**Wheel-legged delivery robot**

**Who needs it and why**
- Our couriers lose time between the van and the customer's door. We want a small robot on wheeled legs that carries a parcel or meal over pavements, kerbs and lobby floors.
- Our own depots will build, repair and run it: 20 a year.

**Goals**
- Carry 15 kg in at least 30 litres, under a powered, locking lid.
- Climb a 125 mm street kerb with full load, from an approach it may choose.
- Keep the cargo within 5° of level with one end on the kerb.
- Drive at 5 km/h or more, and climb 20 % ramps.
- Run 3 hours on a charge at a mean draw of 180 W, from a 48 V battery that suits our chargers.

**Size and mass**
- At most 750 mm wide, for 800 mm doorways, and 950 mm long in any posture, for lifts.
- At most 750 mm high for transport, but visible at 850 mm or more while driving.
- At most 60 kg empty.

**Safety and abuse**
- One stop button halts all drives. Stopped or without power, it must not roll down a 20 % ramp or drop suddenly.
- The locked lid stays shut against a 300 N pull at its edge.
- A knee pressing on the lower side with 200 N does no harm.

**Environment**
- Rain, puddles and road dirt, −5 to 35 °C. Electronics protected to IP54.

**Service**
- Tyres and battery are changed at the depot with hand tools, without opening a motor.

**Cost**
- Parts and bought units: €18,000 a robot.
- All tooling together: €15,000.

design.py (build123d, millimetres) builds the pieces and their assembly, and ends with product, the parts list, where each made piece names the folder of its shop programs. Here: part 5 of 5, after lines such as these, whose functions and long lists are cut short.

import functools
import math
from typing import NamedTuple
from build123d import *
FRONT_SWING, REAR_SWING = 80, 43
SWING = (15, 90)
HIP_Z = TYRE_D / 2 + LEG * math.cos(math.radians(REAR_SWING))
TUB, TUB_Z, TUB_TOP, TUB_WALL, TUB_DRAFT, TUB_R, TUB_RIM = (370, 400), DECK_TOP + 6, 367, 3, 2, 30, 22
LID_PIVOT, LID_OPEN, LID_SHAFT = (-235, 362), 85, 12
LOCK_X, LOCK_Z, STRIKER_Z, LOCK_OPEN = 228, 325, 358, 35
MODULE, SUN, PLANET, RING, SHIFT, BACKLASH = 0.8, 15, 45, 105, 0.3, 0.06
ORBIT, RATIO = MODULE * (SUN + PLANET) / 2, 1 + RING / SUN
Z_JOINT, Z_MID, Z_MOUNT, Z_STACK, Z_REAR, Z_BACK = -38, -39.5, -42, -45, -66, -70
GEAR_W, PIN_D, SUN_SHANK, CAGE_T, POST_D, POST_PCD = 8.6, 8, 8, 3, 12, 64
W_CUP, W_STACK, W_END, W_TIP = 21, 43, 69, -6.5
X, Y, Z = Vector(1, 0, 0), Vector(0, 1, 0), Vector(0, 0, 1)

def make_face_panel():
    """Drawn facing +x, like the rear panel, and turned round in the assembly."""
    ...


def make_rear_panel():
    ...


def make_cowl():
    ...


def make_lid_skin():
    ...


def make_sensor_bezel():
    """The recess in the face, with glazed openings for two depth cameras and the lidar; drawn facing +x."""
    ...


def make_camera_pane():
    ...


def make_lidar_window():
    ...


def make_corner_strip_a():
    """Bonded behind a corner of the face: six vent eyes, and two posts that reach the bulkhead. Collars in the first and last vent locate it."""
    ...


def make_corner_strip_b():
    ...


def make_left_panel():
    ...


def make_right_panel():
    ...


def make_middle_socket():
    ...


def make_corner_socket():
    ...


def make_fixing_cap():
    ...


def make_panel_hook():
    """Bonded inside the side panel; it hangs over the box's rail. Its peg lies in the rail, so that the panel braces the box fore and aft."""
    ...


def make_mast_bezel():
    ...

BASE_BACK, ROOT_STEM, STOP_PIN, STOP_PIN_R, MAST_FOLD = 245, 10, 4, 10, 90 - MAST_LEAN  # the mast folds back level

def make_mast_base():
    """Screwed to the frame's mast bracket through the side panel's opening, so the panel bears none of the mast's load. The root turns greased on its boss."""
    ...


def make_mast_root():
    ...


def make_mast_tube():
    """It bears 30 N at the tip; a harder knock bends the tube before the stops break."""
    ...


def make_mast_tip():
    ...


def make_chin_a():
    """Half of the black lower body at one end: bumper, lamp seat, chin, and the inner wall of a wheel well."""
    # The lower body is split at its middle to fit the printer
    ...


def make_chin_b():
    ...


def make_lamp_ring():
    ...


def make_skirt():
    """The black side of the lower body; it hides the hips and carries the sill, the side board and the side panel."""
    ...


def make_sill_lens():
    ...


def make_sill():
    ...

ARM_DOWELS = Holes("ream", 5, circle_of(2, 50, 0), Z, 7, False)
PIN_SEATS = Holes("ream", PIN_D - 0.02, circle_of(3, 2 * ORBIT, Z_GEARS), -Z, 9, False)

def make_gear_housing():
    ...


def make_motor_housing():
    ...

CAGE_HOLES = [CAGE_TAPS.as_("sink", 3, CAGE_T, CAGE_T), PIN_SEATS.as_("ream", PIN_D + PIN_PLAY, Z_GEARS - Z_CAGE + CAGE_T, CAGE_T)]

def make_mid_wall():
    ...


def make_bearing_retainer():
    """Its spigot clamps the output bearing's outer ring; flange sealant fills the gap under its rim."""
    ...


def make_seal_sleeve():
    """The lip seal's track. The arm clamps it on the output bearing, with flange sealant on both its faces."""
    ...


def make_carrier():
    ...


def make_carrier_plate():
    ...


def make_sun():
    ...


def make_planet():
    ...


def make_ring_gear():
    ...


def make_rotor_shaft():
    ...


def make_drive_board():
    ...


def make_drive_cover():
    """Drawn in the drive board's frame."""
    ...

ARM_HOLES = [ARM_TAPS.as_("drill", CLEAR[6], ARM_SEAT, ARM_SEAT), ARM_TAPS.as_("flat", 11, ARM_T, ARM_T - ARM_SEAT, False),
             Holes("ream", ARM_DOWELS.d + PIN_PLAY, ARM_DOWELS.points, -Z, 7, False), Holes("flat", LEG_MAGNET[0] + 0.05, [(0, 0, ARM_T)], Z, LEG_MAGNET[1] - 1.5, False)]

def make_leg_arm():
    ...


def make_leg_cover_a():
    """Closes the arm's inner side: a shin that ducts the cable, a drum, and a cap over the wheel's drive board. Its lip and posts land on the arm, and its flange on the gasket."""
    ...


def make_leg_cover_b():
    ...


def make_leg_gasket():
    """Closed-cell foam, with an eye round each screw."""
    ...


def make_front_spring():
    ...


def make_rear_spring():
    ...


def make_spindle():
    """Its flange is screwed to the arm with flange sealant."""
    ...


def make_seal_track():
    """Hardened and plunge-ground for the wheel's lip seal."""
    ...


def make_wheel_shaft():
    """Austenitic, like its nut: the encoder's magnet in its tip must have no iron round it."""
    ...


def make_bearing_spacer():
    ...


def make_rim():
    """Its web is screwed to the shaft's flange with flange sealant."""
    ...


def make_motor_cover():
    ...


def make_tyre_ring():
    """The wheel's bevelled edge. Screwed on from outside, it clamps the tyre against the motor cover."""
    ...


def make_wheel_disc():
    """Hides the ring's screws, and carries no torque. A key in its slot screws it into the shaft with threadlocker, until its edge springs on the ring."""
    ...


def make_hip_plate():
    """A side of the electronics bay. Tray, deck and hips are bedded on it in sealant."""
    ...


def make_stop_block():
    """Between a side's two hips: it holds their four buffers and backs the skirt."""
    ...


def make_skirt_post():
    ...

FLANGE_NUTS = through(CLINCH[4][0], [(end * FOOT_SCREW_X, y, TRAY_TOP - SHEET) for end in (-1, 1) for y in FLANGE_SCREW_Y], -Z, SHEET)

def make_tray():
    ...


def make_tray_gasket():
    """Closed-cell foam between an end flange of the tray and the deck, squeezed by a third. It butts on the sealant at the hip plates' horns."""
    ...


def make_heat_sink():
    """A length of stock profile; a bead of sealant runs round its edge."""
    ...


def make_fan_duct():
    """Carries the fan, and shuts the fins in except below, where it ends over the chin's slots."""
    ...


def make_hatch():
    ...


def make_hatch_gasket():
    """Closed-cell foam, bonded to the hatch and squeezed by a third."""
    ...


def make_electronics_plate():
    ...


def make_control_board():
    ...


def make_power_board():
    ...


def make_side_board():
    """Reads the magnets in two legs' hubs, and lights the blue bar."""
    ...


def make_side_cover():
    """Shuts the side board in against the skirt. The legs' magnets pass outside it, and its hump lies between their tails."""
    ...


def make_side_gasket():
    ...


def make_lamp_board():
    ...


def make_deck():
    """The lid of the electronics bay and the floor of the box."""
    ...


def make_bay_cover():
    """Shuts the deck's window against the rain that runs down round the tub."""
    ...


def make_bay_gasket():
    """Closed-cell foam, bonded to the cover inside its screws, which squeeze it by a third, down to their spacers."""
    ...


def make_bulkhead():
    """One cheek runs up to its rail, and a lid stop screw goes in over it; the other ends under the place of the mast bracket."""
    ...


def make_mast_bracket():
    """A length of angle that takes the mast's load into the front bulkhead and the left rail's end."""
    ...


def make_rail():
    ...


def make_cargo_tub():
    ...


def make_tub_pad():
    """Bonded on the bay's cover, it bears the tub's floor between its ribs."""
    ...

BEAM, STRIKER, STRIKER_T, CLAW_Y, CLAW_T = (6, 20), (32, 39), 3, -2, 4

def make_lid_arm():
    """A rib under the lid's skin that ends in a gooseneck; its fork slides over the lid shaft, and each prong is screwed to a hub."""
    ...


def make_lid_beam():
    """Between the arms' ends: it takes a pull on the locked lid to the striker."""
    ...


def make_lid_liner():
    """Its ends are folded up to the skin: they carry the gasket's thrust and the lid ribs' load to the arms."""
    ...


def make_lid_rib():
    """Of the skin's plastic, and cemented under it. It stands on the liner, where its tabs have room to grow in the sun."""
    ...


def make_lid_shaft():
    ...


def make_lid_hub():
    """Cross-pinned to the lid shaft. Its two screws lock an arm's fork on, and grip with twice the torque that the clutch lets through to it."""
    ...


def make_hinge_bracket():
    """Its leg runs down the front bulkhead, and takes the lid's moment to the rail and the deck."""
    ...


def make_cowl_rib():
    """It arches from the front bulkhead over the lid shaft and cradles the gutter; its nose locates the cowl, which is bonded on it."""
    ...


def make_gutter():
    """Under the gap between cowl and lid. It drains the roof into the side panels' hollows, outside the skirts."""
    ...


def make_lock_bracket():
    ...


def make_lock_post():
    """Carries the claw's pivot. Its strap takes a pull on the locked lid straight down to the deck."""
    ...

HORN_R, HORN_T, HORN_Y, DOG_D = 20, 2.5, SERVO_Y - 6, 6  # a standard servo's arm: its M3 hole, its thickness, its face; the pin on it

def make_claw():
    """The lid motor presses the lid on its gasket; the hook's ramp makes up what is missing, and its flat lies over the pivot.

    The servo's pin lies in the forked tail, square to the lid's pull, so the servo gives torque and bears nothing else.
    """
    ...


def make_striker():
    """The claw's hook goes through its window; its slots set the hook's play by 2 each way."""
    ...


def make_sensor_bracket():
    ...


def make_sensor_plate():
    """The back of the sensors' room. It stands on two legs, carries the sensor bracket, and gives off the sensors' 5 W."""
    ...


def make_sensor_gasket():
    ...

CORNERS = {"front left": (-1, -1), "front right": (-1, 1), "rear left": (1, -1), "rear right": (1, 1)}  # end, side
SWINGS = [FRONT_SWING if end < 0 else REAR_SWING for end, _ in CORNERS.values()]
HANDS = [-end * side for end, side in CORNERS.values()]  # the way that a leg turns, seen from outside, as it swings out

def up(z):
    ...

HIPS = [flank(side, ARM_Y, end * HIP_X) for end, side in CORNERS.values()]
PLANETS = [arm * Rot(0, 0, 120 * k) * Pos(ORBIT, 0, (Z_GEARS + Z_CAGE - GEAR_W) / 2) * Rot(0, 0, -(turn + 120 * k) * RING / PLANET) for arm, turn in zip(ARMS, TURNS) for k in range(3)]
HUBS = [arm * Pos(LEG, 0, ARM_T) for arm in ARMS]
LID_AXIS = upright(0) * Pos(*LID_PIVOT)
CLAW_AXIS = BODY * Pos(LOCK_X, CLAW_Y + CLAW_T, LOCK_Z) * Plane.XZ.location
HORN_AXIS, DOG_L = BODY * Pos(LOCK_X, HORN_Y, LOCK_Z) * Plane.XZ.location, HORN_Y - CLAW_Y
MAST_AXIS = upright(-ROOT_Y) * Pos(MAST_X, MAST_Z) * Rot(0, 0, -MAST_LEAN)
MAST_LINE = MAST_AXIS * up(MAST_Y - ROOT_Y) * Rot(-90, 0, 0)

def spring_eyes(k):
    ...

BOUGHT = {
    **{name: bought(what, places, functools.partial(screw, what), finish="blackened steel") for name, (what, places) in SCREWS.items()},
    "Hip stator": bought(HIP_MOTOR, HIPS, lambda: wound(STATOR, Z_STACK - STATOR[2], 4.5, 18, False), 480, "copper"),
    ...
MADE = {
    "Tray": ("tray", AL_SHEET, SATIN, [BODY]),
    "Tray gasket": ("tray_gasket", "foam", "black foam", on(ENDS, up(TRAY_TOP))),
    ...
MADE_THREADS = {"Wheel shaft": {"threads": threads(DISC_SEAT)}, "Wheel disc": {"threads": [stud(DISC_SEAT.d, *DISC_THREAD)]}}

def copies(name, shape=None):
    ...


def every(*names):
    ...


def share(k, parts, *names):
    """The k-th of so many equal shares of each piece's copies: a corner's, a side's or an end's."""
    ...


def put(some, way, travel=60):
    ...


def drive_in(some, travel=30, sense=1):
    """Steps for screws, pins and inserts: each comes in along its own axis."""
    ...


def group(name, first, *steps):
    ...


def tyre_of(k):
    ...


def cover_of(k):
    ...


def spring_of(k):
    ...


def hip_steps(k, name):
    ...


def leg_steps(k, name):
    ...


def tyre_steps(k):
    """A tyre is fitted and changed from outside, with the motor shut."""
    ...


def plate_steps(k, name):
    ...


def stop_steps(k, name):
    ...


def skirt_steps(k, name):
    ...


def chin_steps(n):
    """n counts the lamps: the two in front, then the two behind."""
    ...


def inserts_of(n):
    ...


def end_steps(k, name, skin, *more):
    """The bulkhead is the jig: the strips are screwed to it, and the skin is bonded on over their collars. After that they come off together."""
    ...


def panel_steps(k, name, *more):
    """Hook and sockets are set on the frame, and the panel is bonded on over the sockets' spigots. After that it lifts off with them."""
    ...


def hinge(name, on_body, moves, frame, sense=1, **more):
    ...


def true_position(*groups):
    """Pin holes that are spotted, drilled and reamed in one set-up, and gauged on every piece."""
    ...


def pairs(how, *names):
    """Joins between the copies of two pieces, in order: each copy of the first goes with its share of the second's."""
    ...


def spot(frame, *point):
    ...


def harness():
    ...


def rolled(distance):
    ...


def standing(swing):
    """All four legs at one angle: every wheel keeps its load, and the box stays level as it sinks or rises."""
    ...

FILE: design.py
LEG_PIECES = ("Carrier", "Carrier plate", "Carrier screw", "Planet pin", "Output bearing inner", "Seal sleeve", "Arm dowel", "Leg arm", "Arm screw", "Leg magnet", "Crank eye", "Leg cover screw", "Leg grommet",
              "Leg gasket", "Spindle", "Seal track", "Hub screw", "Wheel bearing outer", "Hub stator", "Stator screw", "Brake", "Brake screw", "Wheel standoff", "Wheel drive board", "Wheel board screw")
ROTOR_PIECES = ("Rotor shaft", "Sun", "Sun set screw", "Hip rotor", "Rotor magnet", "Rotor bearing inner")
WHEEL_PIECES = ("Rim", "Wheel shaft", "Rim screw", "Tyre ring", "Wheel disc", "Disc screw", "Hub rotor", "Motor cover", "Motor cover screw", "Wheel seal", "Wheel O-ring", "Wheel bearing inner", "Bearing spacer",
                "Brake hub", "Wheel nut", "Wheel magnet")
LEGS = list(enumerate(CORNERS))
SIDES = list(enumerate(("left", "right")))

if __name__ == "__main__":
    assembly = Compound(children=[
        *copies("Tray", make_tray()),  # Tray
        *copies("Tray gasket", make_tray_gasket()),  # Tray gasket
        *copies("Heat sink", make_heat_sink()),  # Heat sink
        *copies("Fan duct", make_fan_duct()),  # Fan duct
        *copies("Hip plate", make_hip_plate()),  # Hip plate
        *copies("Stop block", make_stop_block()),  # Stop block
        *copies("Skirt post", make_skirt_post()),  # Skirt post
        *copies("Hatch", make_hatch()),  # Hatch
        *copies("Hatch gasket", make_hatch_gasket()),  # Hatch gasket
        *copies("Electronics plate", make_electronics_plate()),  # Electronics plate
        *copies("Control board", make_control_board()),  # Control board
        *copies("Power board", make_power_board()),  # Power board
        *copies("Deck", make_deck()),  # Deck
        *copies("Gear housing", make_gear_housing()),  # Gear housing
        *copies("Motor housing", make_motor_housing()),  # Motor housing
        *copies("Mid wall", make_mid_wall()),  # Mid wall
        *copies("Bearing retainer", make_bearing_retainer()),  # Bearing retainer
        *copies("Ring gear", make_ring_gear()),  # Ring gear
        *copies("Seal sleeve", make_seal_sleeve()),  # Seal sleeve
        *copies("Carrier", make_carrier()),  # Carrier
        *copies("Carrier plate", make_carrier_plate()),  # Carrier plate
        *copies("Planet", make_planet()),  # Planet
        *copies("Sun", make_sun()),  # Sun
        *copies("Rotor shaft", make_rotor_shaft()),  # Rotor shaft
        *copies("Hip drive board", make_drive_board()),  # Hip drive board
        *copies("Wheel drive board", make_drive_board()),  # Wheel drive board
        *copies("Drive cover", make_drive_cover()),  # Drive cover
        *copies("Leg arm", make_leg_arm()),  # Leg arm

        *copies("Leg cover A", make_leg_cover_a()),  # Leg cover A
        *copies("Leg cover B", make_leg_cover_b()),  # Leg cover B
        *copies("Leg gasket", make_leg_gasket()),  # Leg gasket
        *copies("Front spring", make_front_spring()),  # Front spring
        *copies("Rear spring", make_rear_spring()),  # Rear spring
        *copies("Spindle", make_spindle()),  # Spindle
        *copies("Seal track", make_seal_track()),  # Seal track
        *copies("Wheel shaft", make_wheel_shaft()),  # Wheel shaft
        *copies("Bearing spacer", make_bearing_spacer()),  # Bearing spacer
        *copies("Rim", make_rim()),  # Rim
        *copies("Motor cover", make_motor_cover()),  # Motor cover
        *copies("Tyre ring", make_tyre_ring()),  # Tyre ring
        *copies("Wheel disc", make_wheel_disc()),  # Wheel disc
        *copies("Chin A", make_chin_a()),  # Chin A
        *copies("Chin B", make_chin_b()),  # Chin B
        *copies("Head lamp ring", make_lamp_ring()),  # Head lamp ring
        *copies("Tail lamp ring", make_lamp_ring()),  # Tail lamp ring
        *copies("Lamp board", make_lamp_board()),  # Lamp board
        *copies("Skirt", make_skirt()),  # Skirt
        *copies("Sill lens", make_sill_lens()),  # Sill lens
        *copies("Sill", make_sill()),  # Sill
        *copies("Side board", make_side_board()),  # Side board
        *copies("Side gasket", make_side_gasket()),  # Side gasket
        *copies("Side cover", make_side_cover()),  # Side cover
        *copies("Bulkhead", make_bulkhead()),  # Bulkhead
        *copies("Rail", make_rail()),  # Rail
        *copies("Sensor bracket", make_sensor_bracket()),  # Sensor bracket
        *copies("Sensor plate", make_sensor_plate()),  # Sensor plate
        *copies("Sensor gasket", make_sensor_gasket()),  # Sensor gasket
        *copies("Lock bracket", make_lock_bracket()),  # Lock bracket
        *copies("Lock post", make_lock_post()),  # Lock post
        *copies("Claw", make_claw()),  # Claw
        *copies("Striker", make_striker()),  # Striker
        *copies("Hinge bracket", make_hinge_bracket()),  # Hinge bracket
        *copies("Lid shaft", make_lid_shaft()),  # Lid shaft
        *copies("Lid hub", make_lid_hub()),  # Lid hub
        *copies("Lid arm", make_lid_arm()),  # Lid arm
        *copies("Lid beam", make_lid_beam()),  # Lid beam
        *copies("Lid liner", make_lid_liner()),  # Lid liner
        *copies("Lid rib", make_lid_rib()),  # Lid rib
        *copies("Lid skin", make_lid_skin()),  # Lid skin
        *copies("Cargo tub", make_cargo_tub()),  # Cargo tub
        *copies("Bay cover", make_bay_cover()),  # Bay cover
        *copies("Bay gasket", make_bay_gasket()),  # Bay gasket
        *copies("Tub pad", make_tub_pad()),  # Tub pad
        *copies("Cowl", make_cowl()),  # Cowl
        *copies("Cowl rib", make_cowl_rib()),  # Cowl rib
        *copies("Gutter", make_gutter()),  # Gutter
        *copies("Face", make_face_panel()),  # Face
        *copies("Rear panel", make_rear_panel()),  # Rear panel
        *copies("Sensor bezel", make_sensor_bezel()),  # Sensor bezel
        *copies("Camera pane", make_camera_pane()),  # Camera pane
        *copies("Lidar window", make_lidar_window()),  # Lidar window
        *copies("Corner strip A", make_corner_strip_a()),  # Corner strip A
        *copies("Corner strip B", make_corner_strip_b()),  # Corner strip B
        *copies("Left panel", make_left_panel()),  # Left panel
        *copies("Right panel", make_right_panel()),  # Right panel
        *copies("Panel hook", make_panel_hook()),  # Panel hook
        *copies("Middle socket", make_middle_socket()),  # Middle socket
        *copies("Corner socket", make_corner_socket()),  # Corner socket
        *copies("Fixing cap", make_fixing_cap()),  # Fixing cap
        *copies("Mast bezel", make_mast_bezel()),  # Mast bezel
        *copies("Mast bracket", make_mast_bracket()),  # Mast bracket
        *copies("Mast base", make_mast_base()),  # Mast base
        *copies("Mast root", make_mast_root()),  # Mast root
        *copies("Mast tube", make_mast_tube()),  # Mast tube
        *copies("Mast tip", make_mast_tip()),  # Mast tip
        *copies("Hip stator"),  # Hip stator
        *copies("Hip rotor"),  # Hip rotor
        *copies("Output bearing outer"),  # Output bearing outer
        *copies("Output bearing inner"),  # Output bearing inner
        *copies("Rotor bearing outer"),  # Rotor bearing outer
        *copies("Rotor bearing inner"),  # Rotor bearing inner
        *copies("Rotor spring"),  # Rotor spring
        *copies("Planet bearing"),  # Planet bearing
        *copies("Planet pin"),  # Planet pin
        *copies("Ring dowel"),  # Ring dowel
        *copies("Arm dowel"),  # Arm dowel
        *copies("Hip seal"),  # Hip seal
        *copies("Hip O-ring"),  # Hip O-ring
        *copies("Housing O-ring"),  # Housing O-ring
        *copies("Rotor magnet"),  # Rotor magnet
        *copies("Leg magnet"),  # Leg magnet
        *copies("Wheel magnet"),  # Wheel magnet
        *copies("Hip standoff"),  # Hip standoff
        *copies("Wheel standoff"),  # Wheel standoff
        *copies("Plate standoff"),  # Plate standoff
        *copies("Hub stator"),  # Hub stator
        *copies("Hub rotor"),  # Hub rotor
        *copies("Wheel bearing outer"),  # Wheel bearing outer
        *copies("Wheel bearing inner"),  # Wheel bearing inner
        *copies("Wheel seal"),  # Wheel seal
        *copies("Wheel O-ring"),  # Wheel O-ring
        *copies("Brake"),  # Brake
        *copies("Brake hub"),  # Brake hub
        *copies("Wheel nut"),  # Wheel nut
        *copies("Front tyre"),  # Front tyre
        *copies("Rear tyre"),  # Rear tyre
        *copies("Crank eye"),  # Crank eye
        *copies("Anchor eye"),  # Anchor eye
        *copies("Anchor nut"),  # Anchor nut
        *copies("Bump stop"),  # Bump stop
        *copies("Plate gland"),  # Plate gland
        *copies("Leg grommet"),  # Leg grommet
        *copies("Side grommet"),  # Side grommet
        *copies("Cable entry"),  # Cable entry
        *copies("Trunk grommet"),  # Trunk grommet
        *copies("Battery grommet"),  # Battery grommet
        *copies("Rubber mount"),  # Rubber mount
        *copies("Tray nut"),  # Tray nut
        *copies("Deck nut"),  # Deck nut
        *copies("Tab nut"),  # Tab nut
        *copies("Skirt nut"),  # Skirt nut
        *copies("Bulkhead nut"),  # Bulkhead nut
        *copies("Mast bracket nut"),  # Mast bracket nut
        *copies("Mast base nut"),  # Mast base nut
        *copies("Lock nut"),  # Lock nut
        *copies("Lock post nut"),  # Lock post nut
        *copies("Board post"),  # Board post
        *copies("Side board post"),  # Side board post
        *copies("Lamp potting"),  # Lamp potting
        *copies("Chin insert"),  # Chin insert
        *copies("Strip insert"),  # Strip insert
        *copies("Battery"),  # Battery
        *copies("Computer"),  # Computer
        *copies("Contactor"),  # Contactor
        *copies("Fan"),  # Fan
        *copies("Fan insert"),  # Fan insert
        *copies("Fan grommet"),  # Fan grommet
        *copies("Breather"),  # Breather
        *copies("Breather nut"),  # Breather nut
        *copies("Braking resistor"),  # Braking resistor
        *copies("Depth camera"),  # Depth camera
        *copies("Lidar"),  # Lidar
        *copies("Sensor bracket nut"),  # Sensor bracket nut
        *copies("Hood insert"),  # Hood insert
        *copies("Camera grommet"),  # Camera grommet
        *copies("Lidar grommet"),  # Lidar grommet
        *copies("Brow seal"),  # Brow seal
        *copies("Ultrasonic sensor"),  # Ultrasonic sensor
        *copies("Sensor seal"),  # Sensor seal
        *copies("Sensor nut"),  # Sensor nut
        *copies("Rear camera"),  # Rear camera
        *copies("Rear camera seal"),  # Rear camera seal
        *copies("Rear camera nut"),  # Rear camera nut
        *copies("Stop button"),  # Stop button
        *copies("Stop button seal"),  # Stop button seal
        *copies("Stop button nut"),  # Stop button nut
        *copies("Key switch"),  # Key switch
        *copies("Key switch seal"),  # Key switch seal
        *copies("Key switch nut"),  # Key switch nut
        *copies("Charge socket"),  # Charge socket
        *copies("Charge socket seal"),  # Charge socket seal
        *copies("Charge socket nut"),  # Charge socket nut
        *copies("Speaker"),  # Speaker
        *copies("Satellite antenna"),  # Satellite antenna
        *copies("Mobile antenna"),  # Mobile antenna
        *copies("Lid switch"),  # Lid switch
        *copies("Lid magnet"),  # Lid magnet
        *copies("Lid gasket"),  # Lid gasket
        *copies("Arm tape"),  # Arm tape
        *copies("Liner tape"),  # Liner tape
        *copies("Lid motor"),  # Lid motor
        *copies("Lid motor output"),  # Lid motor output
        *copies("Lid pin"),  # Lid pin
        *copies("Lid hub pin"),  # Lid hub pin
        *copies("Lid bush"),  # Lid bush
        *copies("Gasket spacer"),  # Gasket spacer
        *copies("Tub washer"),  # Tub washer
        *copies("Tub spacer"),  # Tub spacer
        *copies("Lock servo"),  # Lock servo
        *copies("Lock servo output"),  # Lock servo output
        *copies("Servo horn"),  # Servo horn
        *copies("Horn pin"),  # Horn pin
        *copies("Horn pin nut"),  # Horn pin nut
        *copies("Claw pivot"),  # Claw pivot
        *copies("Claw pivot nut"),  # Claw pivot nut
        *copies("Claw bush"),  # Claw bush
        *copies("Mast pin"),  # Mast pin
        *copies("Mast washer"),  # Mast washer
        *copies("Mast wave washer"),  # Mast wave washer
        *copies("Mast nut"),  # Mast nut
        *copies("Retainer screw"),  # Retainer screw
        *copies("Ring screw"),  # Ring screw
        *copies("Keeper screw"),  # Keeper screw
        *copies("Hip screw"),  # Hip screw
        *copies("Carrier screw"),  # Carrier screw
        *copies("Sun set screw"),  # Sun set screw
        *copies("Drive cover screw"),  # Drive cover screw
        *copies("Arm screw"),  # Arm screw
        *copies("Leg cover screw"),  # Leg cover screw
        *copies("Hub screw"),  # Hub screw
        *copies("Brake screw"),  # Brake screw
        *copies("Wheel board screw"),  # Wheel board screw
        *copies("Rim screw"),  # Rim screw
        *copies("Disc screw"),  # Disc screw
        *copies("Stator screw"),  # Stator screw
        *copies("Motor cover screw"),  # Motor cover screw
        *copies("Stop block screw"),  # Stop block screw
        *copies("Post screw"),  # Post screw
        *copies("Tray floor screw"),  # Tray floor screw
        *copies("Tray end screw"),  # Tray end screw
        *copies("Hatch screw"),  # Hatch screw
        *copies("Battery screw"),  # Battery screw
        *copies("Mount screw"),  # Mount screw
        *copies("Plate screw"),  # Plate screw
        *copies("Unit screw"),  # Unit screw
        *copies("Small unit screw"),  # Small unit screw
        *copies("Computer screw"),  # Computer screw
        *copies("Duct screw"),  # Duct screw
        *copies("Fan screw"),  # Fan screw
        *copies("Board screw"),  # Board screw
        *copies("Deck screw"),  # Deck screw
        *copies("Chin screw"),  # Chin screw
        *copies("Lamp screw"),  # Lamp screw
        *copies("Sill screw"),  # Sill screw
        *copies("Side board screw"),  # Side board screw
        *copies("Skirt screw"),  # Skirt screw
        *copies("Skirt post screw"),  # Skirt post screw
        *copies("Bulkhead screw"),  # Bulkhead screw
        *copies("Flange screw"),  # Flange screw
        *copies("Bay cover screw"),  # Bay cover screw
        *copies("Rail screw"),  # Rail screw
        *copies("Mast bracket screw"),  # Mast bracket screw
        *copies("Mast base screw"),  # Mast base screw
        *copies("Hinge screw"),  # Hinge screw
        *copies("Lid stop screw"),  # Lid stop screw
        *copies("Lid arm screw"),  # Lid arm screw
        *copies("Liner screw"),  # Liner screw
        *copies("Beam screw"),  # Beam screw
        *copies("Striker screw"),  # Striker screw
        *copies("Cowl screw"),  # Cowl screw
        *copies("Lock screw"),  # Lock screw
        *copies("Servo screw"),  # Servo screw
        *copies("Horn screw"),  # Horn screw
        *copies("Horn pin screw"),  # Horn pin screw
        *copies("Speaker screw"),  # Speaker screw
        *copies("Camera screw"),  # Camera screw
        *copies("Lidar screw"),  # Lidar screw
        *copies("Sensor bracket screw"),  # Sensor bracket screw
        *copies("Sensor plate screw"),  # Sensor plate screw
        *copies("Hood screw"),  # Hood screw
        *copies("Tub screw"),  # Tub screw
        *copies("Strip screw"),  # Strip screw
        *copies("Panel screw"),  # Panel screw
    ])

    product = {
        "name": "Wheel-legged delivery robot",
        "yearly": 20,
        "pieces": {
            **{name: {"folder": folder, "material": material, "finish": finish, **MADE_THREADS.get(name, {})} for name, (folder, material, finish, _) in MADE.items()},
            **{name: entry for name, (entry, _, _) in BOUGHT.items()},
        },
        "bodies": {
            "body": ["Tray-1"],
            **{f"{name} leg": [*share(k, 4, *LEG_PIECES), cover_of(k)] for k, name in LEGS},
            **{f"{name} rotor": share(k, 4, *ROTOR_PIECES) for k, name in LEGS},
            **{f"{name} planet {n + 1}": share(3 * k + n, 12, "Planet", "Planet bearing") for k, name in LEGS for n in range(3)},
            **{f"{name} wheel": [*share(k, 4, *WHEEL_PIECES), tyre_of(k)] for k, name in LEGS},
            "lid": every("Lid shaft", "Lid motor output", "Lid pin", "Lid hub", "Lid hub pin", "Lid arm", "Lid arm screw", "Lid liner", "Liner screw", "Lid beam", "Beam screw", "Lid skin", "Lid rib", "Arm tape", "Liner tape",
                         "Striker", "Striker screw", "Lid magnet", "Lid gasket"),
            "horn": every("Lock servo output", "Servo horn", "Horn screw", "Horn pin", "Horn pin screw", "Horn pin nut"),
            "claw": every("Claw", "Claw bush"),
            "mast": every("Mast root", "Mast tube", "Mast tip", "Mast nut", "Mast wave washer", "Mast washer", "Mast pin"),
        },
        "joins": [
            *pairs("press", ("Output bearing outer", "Gear housing"), ("Output bearing inner", "Carrier"), ("Planet pin", "Carrier"), ("Planet bearing", "Planet"), ("Ring dowel", "Gear housing"),
                   ("Arm dowel", "Carrier"), ("Hip seal", "Bearing retainer"), ("Sun", "Rotor shaft"), ("Rotor bearing inner", "Rotor shaft"), ("Wheel bearing outer", "Spindle"),
                   ("Wheel bearing inner", "Wheel shaft"), ("Wheel seal", "Motor cover"), ("Tray nut", "Tray"), ("Deck nut", "Deck"), ("Tab nut", "Deck"), ("Skirt nut", "Skirt"), ("Side board post", "Skirt"),
                   ("Lock nut", "Lock bracket"), ("Lock post nut", "Lock post"), ("Claw bush", "Claw"), ("Board post", "Electronics plate"), ("Lid pin", "Lid shaft"), ("Lid hub pin", "Lid shaft"), ("Lid hub pin", "Lid hub"), ("Lid bush", "Hinge bracket"),
                   ("Mast pin", "Mast root"), ("Mast base nut", "Mast bracket"), ("Fan insert", "Fan duct"), ("Hood insert", "Sensor bezel"), ("Sensor bracket nut", "Sensor bracket"),
                   ("Seal track", "Spindle"), ("Tub spacer", "Cargo tub")),
            *[[tyre_of(k), f"Rim-{k + 1}", "press"] for k, _ in LEGS],
            *[[copy, "Bulkhead-1", "press"] for copy in every("Bulkhead nut", "Mast bracket nut")],
            *[[copy, f"Chin {'AB'[n % 2]}-{n // 2 + 1}", "press"] for n in range(4) for copy in inserts_of(n)],
            *[[copy, f"Corner strip {'BA'[n % 2]}-{n // 2 + 1}", "press"] for n in range(4) for copy in share(n, 4, "Strip insert")],
            *[[cap, socket, "snap"] for k, _ in SIDES for cap, socket in zip(share(k, 2, "Fixing cap"), (f"Corner socket-{2 * k + 2}", f"Middle socket-{k + 1}", f"Corner socket-{2 * k + 1}"))],
            *pairs("glue", ("Hip stator", "Motor housing"), ("Hip rotor", "Rotor shaft"), ("Rotor magnet", "Rotor shaft"), ("Leg magnet", "Leg arm"), ("Wheel magnet", "Wheel shaft"), ("Hub rotor", "Rim"),
                   ("Sill lens", "Skirt"), ("Arm tape", "Lid arm"), ("Arm tape", "Lid skin"), ("Liner tape", "Lid liner"), ("Liner tape", "Lid skin"), ("Lid rib", "Lid skin"), ("Lid magnet", "Lid liner"),
                   ("Lid gasket", "Lid liner"), ("Tray gasket", "Tray"), ("Bay gasket", "Bay cover"), ("Tub pad", "Bay cover"), ("Sensor gasket", "Sensor plate"), ("Brow seal", "Face"),
                   ("Hatch gasket", "Hatch"), ("Side gasket", "Skirt"), ("Cowl rib", "Cowl"), ("Cowl rib", "Gutter"), ("Satellite antenna", "Cowl"),
                   ("Mobile antenna", "Cowl"), ("Sensor bezel", "Face"), ("Camera pane", "Sensor bezel"), ("Lidar window", "Sensor bezel"), ("Lamp potting", "Lamp board"),
                   ("Mast bezel", "Left panel"), ("Mast tube", "Mast root"), ("Mast tip", "Mast tube")),
            *[[ring, f"Chin {'AB'[n % 2]}-{n // 2 + 1}", "glue"] for n, ring in enumerate(every("Head lamp ring", "Tail lamp ring"))],
            *[[copy, skin, "glue"] for k, skin in enumerate(("Face-1", "Rear panel-1")) for copy in share(k, 2, "Corner strip A", "Corner strip B")],
            *[[copy, skin, "glue"] for k, skin in enumerate(("Left panel-1", "Right panel-1")) for copy in share(k, 2, "Panel hook", "Middle socket", "Corner socket")],
            ["Lid switch-1", "Bulkhead-2", "glue"],
        ],
        "joints": [
            *[hinge(f"{name} hip", "body", f"{name} leg", HIPS[k], HANDS[k], range=[limit - SWINGS[k] for limit in SWING]) for k, name in LEGS],
            *[hinge(f"{name} rotor", "body", f"{name} rotor", HIPS[k] * up(Z_STACK), HANDS[k]) for k, name in LEGS],
            *[hinge(f"{name} planet {n + 1}", f"{name} leg", f"{name} planet {n + 1}", PLANETS[3 * k + n] * up(GEAR_W / 2), HANDS[k]) for k, name in LEGS for n in range(3)],
            *[hinge(f"{name} wheel", f"{name} leg", f"{name} wheel", HUBS[k] * up(W_STACK), -CORNERS[name][1]) for k, name in LEGS],
            hinge("lock", "body", "horn", HORN_AXIS, range=[0, LOCK_OPEN]),
            hinge("claw", "body", "claw", CLAW_AXIS),
            hinge("lid", "body", "lid", LID_AXIS, range=[0, LID_OPEN], after={"lock": LOCK_OPEN}),
            hinge("mast", "body", "mast", MAST_AXIS, range=[-MAST_FOLD, 0], holds_by=["Mast washer-1", "Mast base-1"]),
        ],
        "loops": [{"between": ["claw", "horn"], "type": "slot", "at": list(spot(CLAW_AXIS, HORN_R, 0, CLAW_T / 2)), "axis": [0, -1, 0], "along": [1, 0, 0]}],
        "stops": [*[{"joint": "mast", "at": at, "between": ["Mast pin-1", "Mast base-1"]} for at in (-MAST_FOLD, 0)], {"joint": "lid", "at": LID_OPEN, "between": ["Lid arm-1", "Lid stop screw-1"]}],
        "bends": [[f"Bump stop-{4 * (side > 0) + 1 + (end * side < 0)}", f"Leg arm-{k + 1}"] for k, (end, side) in enumerate(CORNERS.values())],
        "couples": [
            *[{"follows": f"{name} planet {n + 1}", "drive": f"{name} hip", "ratio": -RING / PLANET, "between": [f"Planet-{3 * k + n + 1}", f"Ring gear-{k + 1}"], "planet": True} for k, name in LEGS for n in range(3)],
            *[{"follows": f"{name} rotor", "drive": f"{name} hip", "ratio": RATIO, "between": [f"Sun-{k + 1}", f"Planet-{3 * k + 1}"], "planet": True} for k, name in LEGS],
        ],
        # Hip: 3.3 and 6.9 Nm through 8:1 at 96 %. Unpowered, its drive shorts the windings, and the body sinks slowly onto the buffers.
        # Wheels: 20 Nm together climb 15 degrees with 65 kg; the brakes hold that slope, and an 8 % ramp three times over. A spot turn asks 8.5 Nm a wheel for two seconds.
        # The trailing legs are first drawn in to 35 degrees for a kerb of 125, or 25 for one of 150: the tyre then leads the leg's cover by 7 or more all the way up.
        # Lid: the worm holds it anywhere, and its clutch slips at 9 Nm. It closes with 3 Nm at most and reverses if it meets anything; only the lid switch frees the torque that squeezes the gasket.
        "drives": [
            *[{"joint": f"{name} hip", "by": share(k, 4, "Hip stator", "Hip rotor"), "rated": 25.5, "peak": 53, "speed": 172} for k, name in LEGS],
            *[{"joint": f"{name} wheel", "by": share(k, 4, "Hub stator", "Hub rotor"), "rated": 5, "peak": 15, "speed": 960, "brake": True} for k, name in LEGS],
            {"joint": "lid", "by": every("Lid motor", "Lid motor output"), "rated": 7, "peak": 9, "speed": 30},
            {"joint": "lock", "by": every("Lock servo", "Lock servo output"), "rated": 0.5, "peak": 0.5, "speed": 300},
        ],
        "tools": [{"on": "Cargo tub-1", "at": [0, 0, HIP_Z + (TUB_Z + TUB_TOP) / 2], "payload_kg": 15}],
        "carries": [{"on": ["Cargo tub-1"], "newtons": 150}],
        "springs": [{"copy": spring_of(k), "from": [f"{name} leg", list(spring_eyes(k)[0])], "to": ["body", list(spring_eyes(k)[1])]} for k, name in LEGS],
        "rolls": {"along": [-1, 0, 0], "wheels": [[f"{name} wheel", tyre_of(k)] for k, name in LEGS[2:]]},
        # Rails
        #   48 V from the battery (13S, 40 A fuse and protection board inside) to the power board, two 4 mm2 leads; 55 V 2 A from the charge socket through a 4 A fuse and a diode.
        #   A charger or a service pack in the charge socket also frees the brakes of a robot whose battery is flat.
        #   For the hatch the robot is set down on two trestles under the tray's ends, and its key is drawn: nobody works under it while its motors hold it up.
        #   48 V motor bus, 30 A in all: from the power board through the contactor (100 A) and back; the chopper dumps braking energy in the resistor (2 A slow fuse, thermal cut-out).
        #   48 V through a 4 A fuse and the key switch: it precharges the bus, gives the eight drive boards their standby supply (1 A fuse), and feeds two converters.
        #   48 V for the four brake coils, 0.7 A: from the key switch through a 1.5 A fuse, the stop button, and a switch that drops with the contactor. Rolling motors cannot feed it.
        #   12 V 5 A for computer, fan and lamps, and through the stop button for contactor coil and lid motor; 5 V 5 A for the rest. What leaves for lamps, sensors and side boards has resettable fuses.
        # Loads
        #   Hip motor, 21 A peak: three 1.5 mm2 leads from its drive board. One cable brings the bus (1 mm2, 15 A fuse; 6 A at peak torque and full speed), standby, CAN and the brake rail as a stop signal.
        #   Hub motor, 10 A peak: three 0.75 mm2 leads from its drive board, which also switches the brake. Its cable (0.75 mm2, 8 A fuse, standby, CAN and brake rail) loops over the hip.
        #   Each stator's thermistor has a socket on its drive board, and each bridge a thermistor beside it.
        #   Rotor and wheel encoders are chips on the drive boards; the legs' absolute encoders are on the side boards, and send PWM to the control board.
        #   Stop button, on the power board: one contact feeds the brake coils, the other contactor coil, lid bridge, the servo's supply switch and the controller's input. Pressed, the brakes close at any speed.
        #   Lid motor: H bridge on the control board. Servo, lid switch, fan, lamps, speaker and ultrasonic sensors: a socket each on the control board.
        #   Depth cameras, rear camera, lidar and satellite receiver: USB from the computer, which has a serial link to the control board and a coaxial lead to each mobile antenna.
        # Plugs and cable ties are not drawn: each cable ends on its socket
        "cables": harness(),
        "order": [
            {"put": ["Tray-1"]}, *drive_in(every("Tray nut"), 10),
            *[step for k, name in SIDES for step in plate_steps(k, name)], *drive_in(every("Tray floor screw", "Tray end screw")), *drive_in(every("Cable entry", "Fan grommet"), 15),
            put("Breather-1", X, 20), put("Breather nut-1", -X, 20),
            put("Computer-1", Z, 140), put("Heat sink-1", -X, 40), *drive_in(every("Computer screw"), 45),
            group("fan", "Fan duct-1", drive_in(every("Fan insert"), 15), put("Fan-1", -X, 20), drive_in(every("Fan screw"), 40)), put("@fan", -X, 40), *drive_in(every("Duct screw"), 70),
            *[step for k, name in LEGS for step in hip_steps(k, name)], *[step for k, name in SIDES for step in stop_steps(k, name)],
            put(every("Rubber mount"), Z, 170), *drive_in(every("Mount screw")), *drive_in(every("Plate standoff"), 160),
            group("electronics", "Electronics plate-1", put(every("Board post"), -Z, 15), put("Battery grommet-1", Z, 15), put(every("Contactor", "Braking resistor"), Z, 20), drive_in(every("Unit screw", "Small unit screw")),
                  put(every("Control board", "Power board"), Z, 60), drive_in(every("Board screw"))),
            put("@electronics", Z, 100), *drive_in(every("Plate screw"), 80),
            group("deck", "Deck-1", drive_in(every("Deck nut", "Tab nut"), 10), drive_in(every("Trunk grommet"), 15)),
            put(every("Tray gasket"), Z, 20), put(every("Gasket spacer")[:len(FLANGE_NUTS.points)], Z, 20), put("@deck", Z, 40), *drive_in(every("Deck screw")),
            *[step for n in range(4) for step in (group(f"anchor {n + 1}", f"Anchor eye-{n + 1}", put(f"Anchor nut-{n + 1}", Z, 20)), put(f"@anchor {n + 1}", -Z, 40))], put(every("Anchor nut")[4:], Z, 20),
            *[step for n in range(4) for step in chin_steps(n)], *drive_in(every("Chin screw")),
            *[step for k, name in LEGS for step in leg_steps(k, name)],
            *[step for k, name in SIDES for step in skirt_steps(k, name)], *[step for k, _ in LEGS for step in tyre_steps(k)],
            group("front bulkhead", "Bulkhead-1", drive_in(every("Bulkhead nut", "Mast bracket nut"), 10)),
            put("@front bulkhead", Z, 50), put("Bulkhead-2", Z, 50), *drive_in(every("Bulkhead screw", "Flange screw")), put("Rail-1", -Y, 40), put("Rail-2", Y, 40), *drive_in(every("Rail screw")),
            put(every("Speaker", "Lid switch"), X, 20), *drive_in(every("Speaker screw")),
            group("mast bracket", "Mast bracket-1", drive_in(every("Mast base nut"), 10)), put("@mast bracket", -X, 40), *drive_in(every("Mast bracket screw")),
            *[group(f"{name} hinge", f"Hinge bracket-{k + 1}", put(f"Lid bush-{k + 1}", Y * (2 * k - 1), 20)) for k, name in SIDES],
            group("lid drive", "Lid shaft-1", put(every("Lid motor", "Lid motor output"), Y, 260), drive_in(every("Lid pin")), put("@left hinge", -Y, 40), put("@right hinge", Y, 40),
                  drive_in(every("Lid hub"), 20), drive_in(every("Lid hub pin"))),
            put("@lid drive", -X, 80), *drive_in(every("Hinge screw")),
            group("sensor plate", "Sensor plate-1", put("Sensor gasket-1", -X, 10), drive_in(every("Camera grommet", "Lidar grommet"), 10), put("Breather-2", X, 20), put("Breather nut-2", -X, 20)),
            group("sensors", "Sensor bracket-1", drive_in(every("Sensor bracket nut"), 10), put("Lidar-1", -X), drive_in(every("Lidar screw")), drive_in(every("Depth camera"), 40), drive_in(every("Camera screw")),
                  put("@sensor plate", X, 20), drive_in(every("Sensor bracket screw"))),
            {"put": ["@sensors"], "path": [[0, 0, 10], [-80, 0, 0]]}, *drive_in(every("Sensor plate screw")),
            group("claw", "Claw-1", put("Claw bush-1", -Y, 15)),
            group("lock post", "Lock post-1", drive_in(every("Lock post nut"), 10), put("@claw", Y, 15), drive_in(every("Claw pivot")), drive_in(every("Claw pivot nut"))),
            group("lock", "Lock bracket-1", drive_in(every("Lock nut"), 10), put(every("Lock servo", "Lock servo output"), -Y, 50), drive_in(every("Servo screw")),
                  put("Servo horn-1", -Y, 15), drive_in(every("Horn screw")), put("Horn pin-1", -Y, 15), drive_in(every("Horn pin screw")), drive_in(every("Horn pin nut"), 6)),
            put("@lock post", X, 60), put("@lock", X, 60), *drive_in(every("Lock screw")),
            put(every("Cowl rib"), Z, 90), *drive_in(every("Cowl screw")),
            # Face, rear panel and cowl bring their leads to the boards while the deck's window is still open.
            group("bezel", "Sensor bezel-1", drive_in(every("Hood insert"), 15), put(every("Camera pane", "Lidar window"), -X, 30)),
            *end_steps(0, "face", "Face-1", put("@bezel", X, 40), put("Brow seal-1", X, 40)), *drive_in(every("Hood screw")),
            *end_steps(1, "rear panel", "Rear panel-1", drive_in(every("Rear camera seal", "Stop button seal", "Key switch seal", "Charge socket seal")), drive_in(every("Rear camera", "Stop button", "Key switch", "Charge socket"), 50),
                       drive_in(every("Rear camera nut", "Stop button nut", "Key switch nut", "Charge socket nut"), 50)),
            group("cowl", "Cowl-1", put(every("Satellite antenna", "Mobile antenna"), -Z, 20)), put("@cowl", Z, 90),
            group("bay cover", "Bay cover-1", put("Bay gasket-1", -Z, 10), put(every("Gasket spacer")[len(FLANGE_NUTS.points):], -Z, 10), put(every("Tub pad"), Z, 10)),
            put("@bay cover", Z, 300), *drive_in(every("Bay cover screw")),
            group("tub", "Cargo tub-1", put(every("Tub spacer"), -Z, 10)), put("@tub", Z, 300),
            *[step for n in range(4) for step in (group(f"tub screw {n + 1}", f"Tub screw-{n + 1}", put(f"Tub washer-{n + 1}", -Z, 20)), put(f"@tub screw {n + 1}", Z, 300))],
            group("lid skin", "Lid skin-1", put(every("Arm tape", "Liner tape"), -Z, 10)),
            group("lid", "Lid liner-1", put(every("Lid arm"), Z, 90), drive_in(every("Liner screw")), put("Lid beam-1", Z, 35), drive_in(every("Beam screw")), put("Striker-1", Z, 45), drive_in(every("Striker screw")),
                  put(every("Lid magnet", "Lid gasket"), -Z, 10), put(every("Lid rib"), Z, 40), put("@lid skin", Z, 40)),
            {"put": ["@lid"], "path": [[24, 0, 0], [0, 0, 5], [27, 0, 0], [0, 0, 22], [14, 0, 0], [0, 0, 90]]}, *drive_in(every("Lid arm screw", "Lid stop screw"), 40), put("Gutter-1", -Y, 500),
            group("mast", "Mast root-1", put("Mast tube-1", MAST_LINE.z_axis.direction, 30), put("Mast tip-1", MAST_LINE.z_axis.direction, 25), put(every("Mast pin"), Y, 35),
                  put("Mast base-1", Y, 35), put("Mast washer-1", Y, 25), put("Mast wave washer-1", Y, 25), put("Mast nut-1", Y, 25)),
            *panel_steps(0, "left panel", put("Mast bezel-1", -Y, 20)), put("@mast", -Y, 50), *drive_in(every("Mast base screw")),
            *panel_steps(1, "right panel"),
            group("battery", "Hatch-1", put(every("Hatch gasket", "Battery"), Z, 20), drive_in(every("Battery screw"))), put("@battery", -Z, 90), *drive_in(every("Hatch screw")),
        ],
        "show": [
            {"move": {f"{name} hip": 6 for _, name in LEGS[:2]}, "seconds": 0.3},
            {"move": standing(REAR_SWING), "seconds": 0.8},
            {"move": rolled(450), "seconds": 1.2},
            {"move": {**rolled(600), **standing(65)}, "seconds": 0.7},
            {"move": {**rolled(750), **standing(REAR_SWING)}, "seconds": 0.7},
            {"move": {"lock": LOCK_OPEN}, "seconds": 0.3},
            {"move": {"lid": LID_OPEN}, "seconds": 1.4},
            {"light": True, "seconds": 0.5},
        ],
        "tolerances": {"Carrier": true_position(PIN_SEATS, ARM_DOWELS), "Carrier plate": true_position(CAGE_HOLES[1]), "Leg arm": true_position(ARM_HOLES[2])},
        "spec": {"grams": 52000, "volts": 48, "watts": 180, "run_hours": 3},
    }
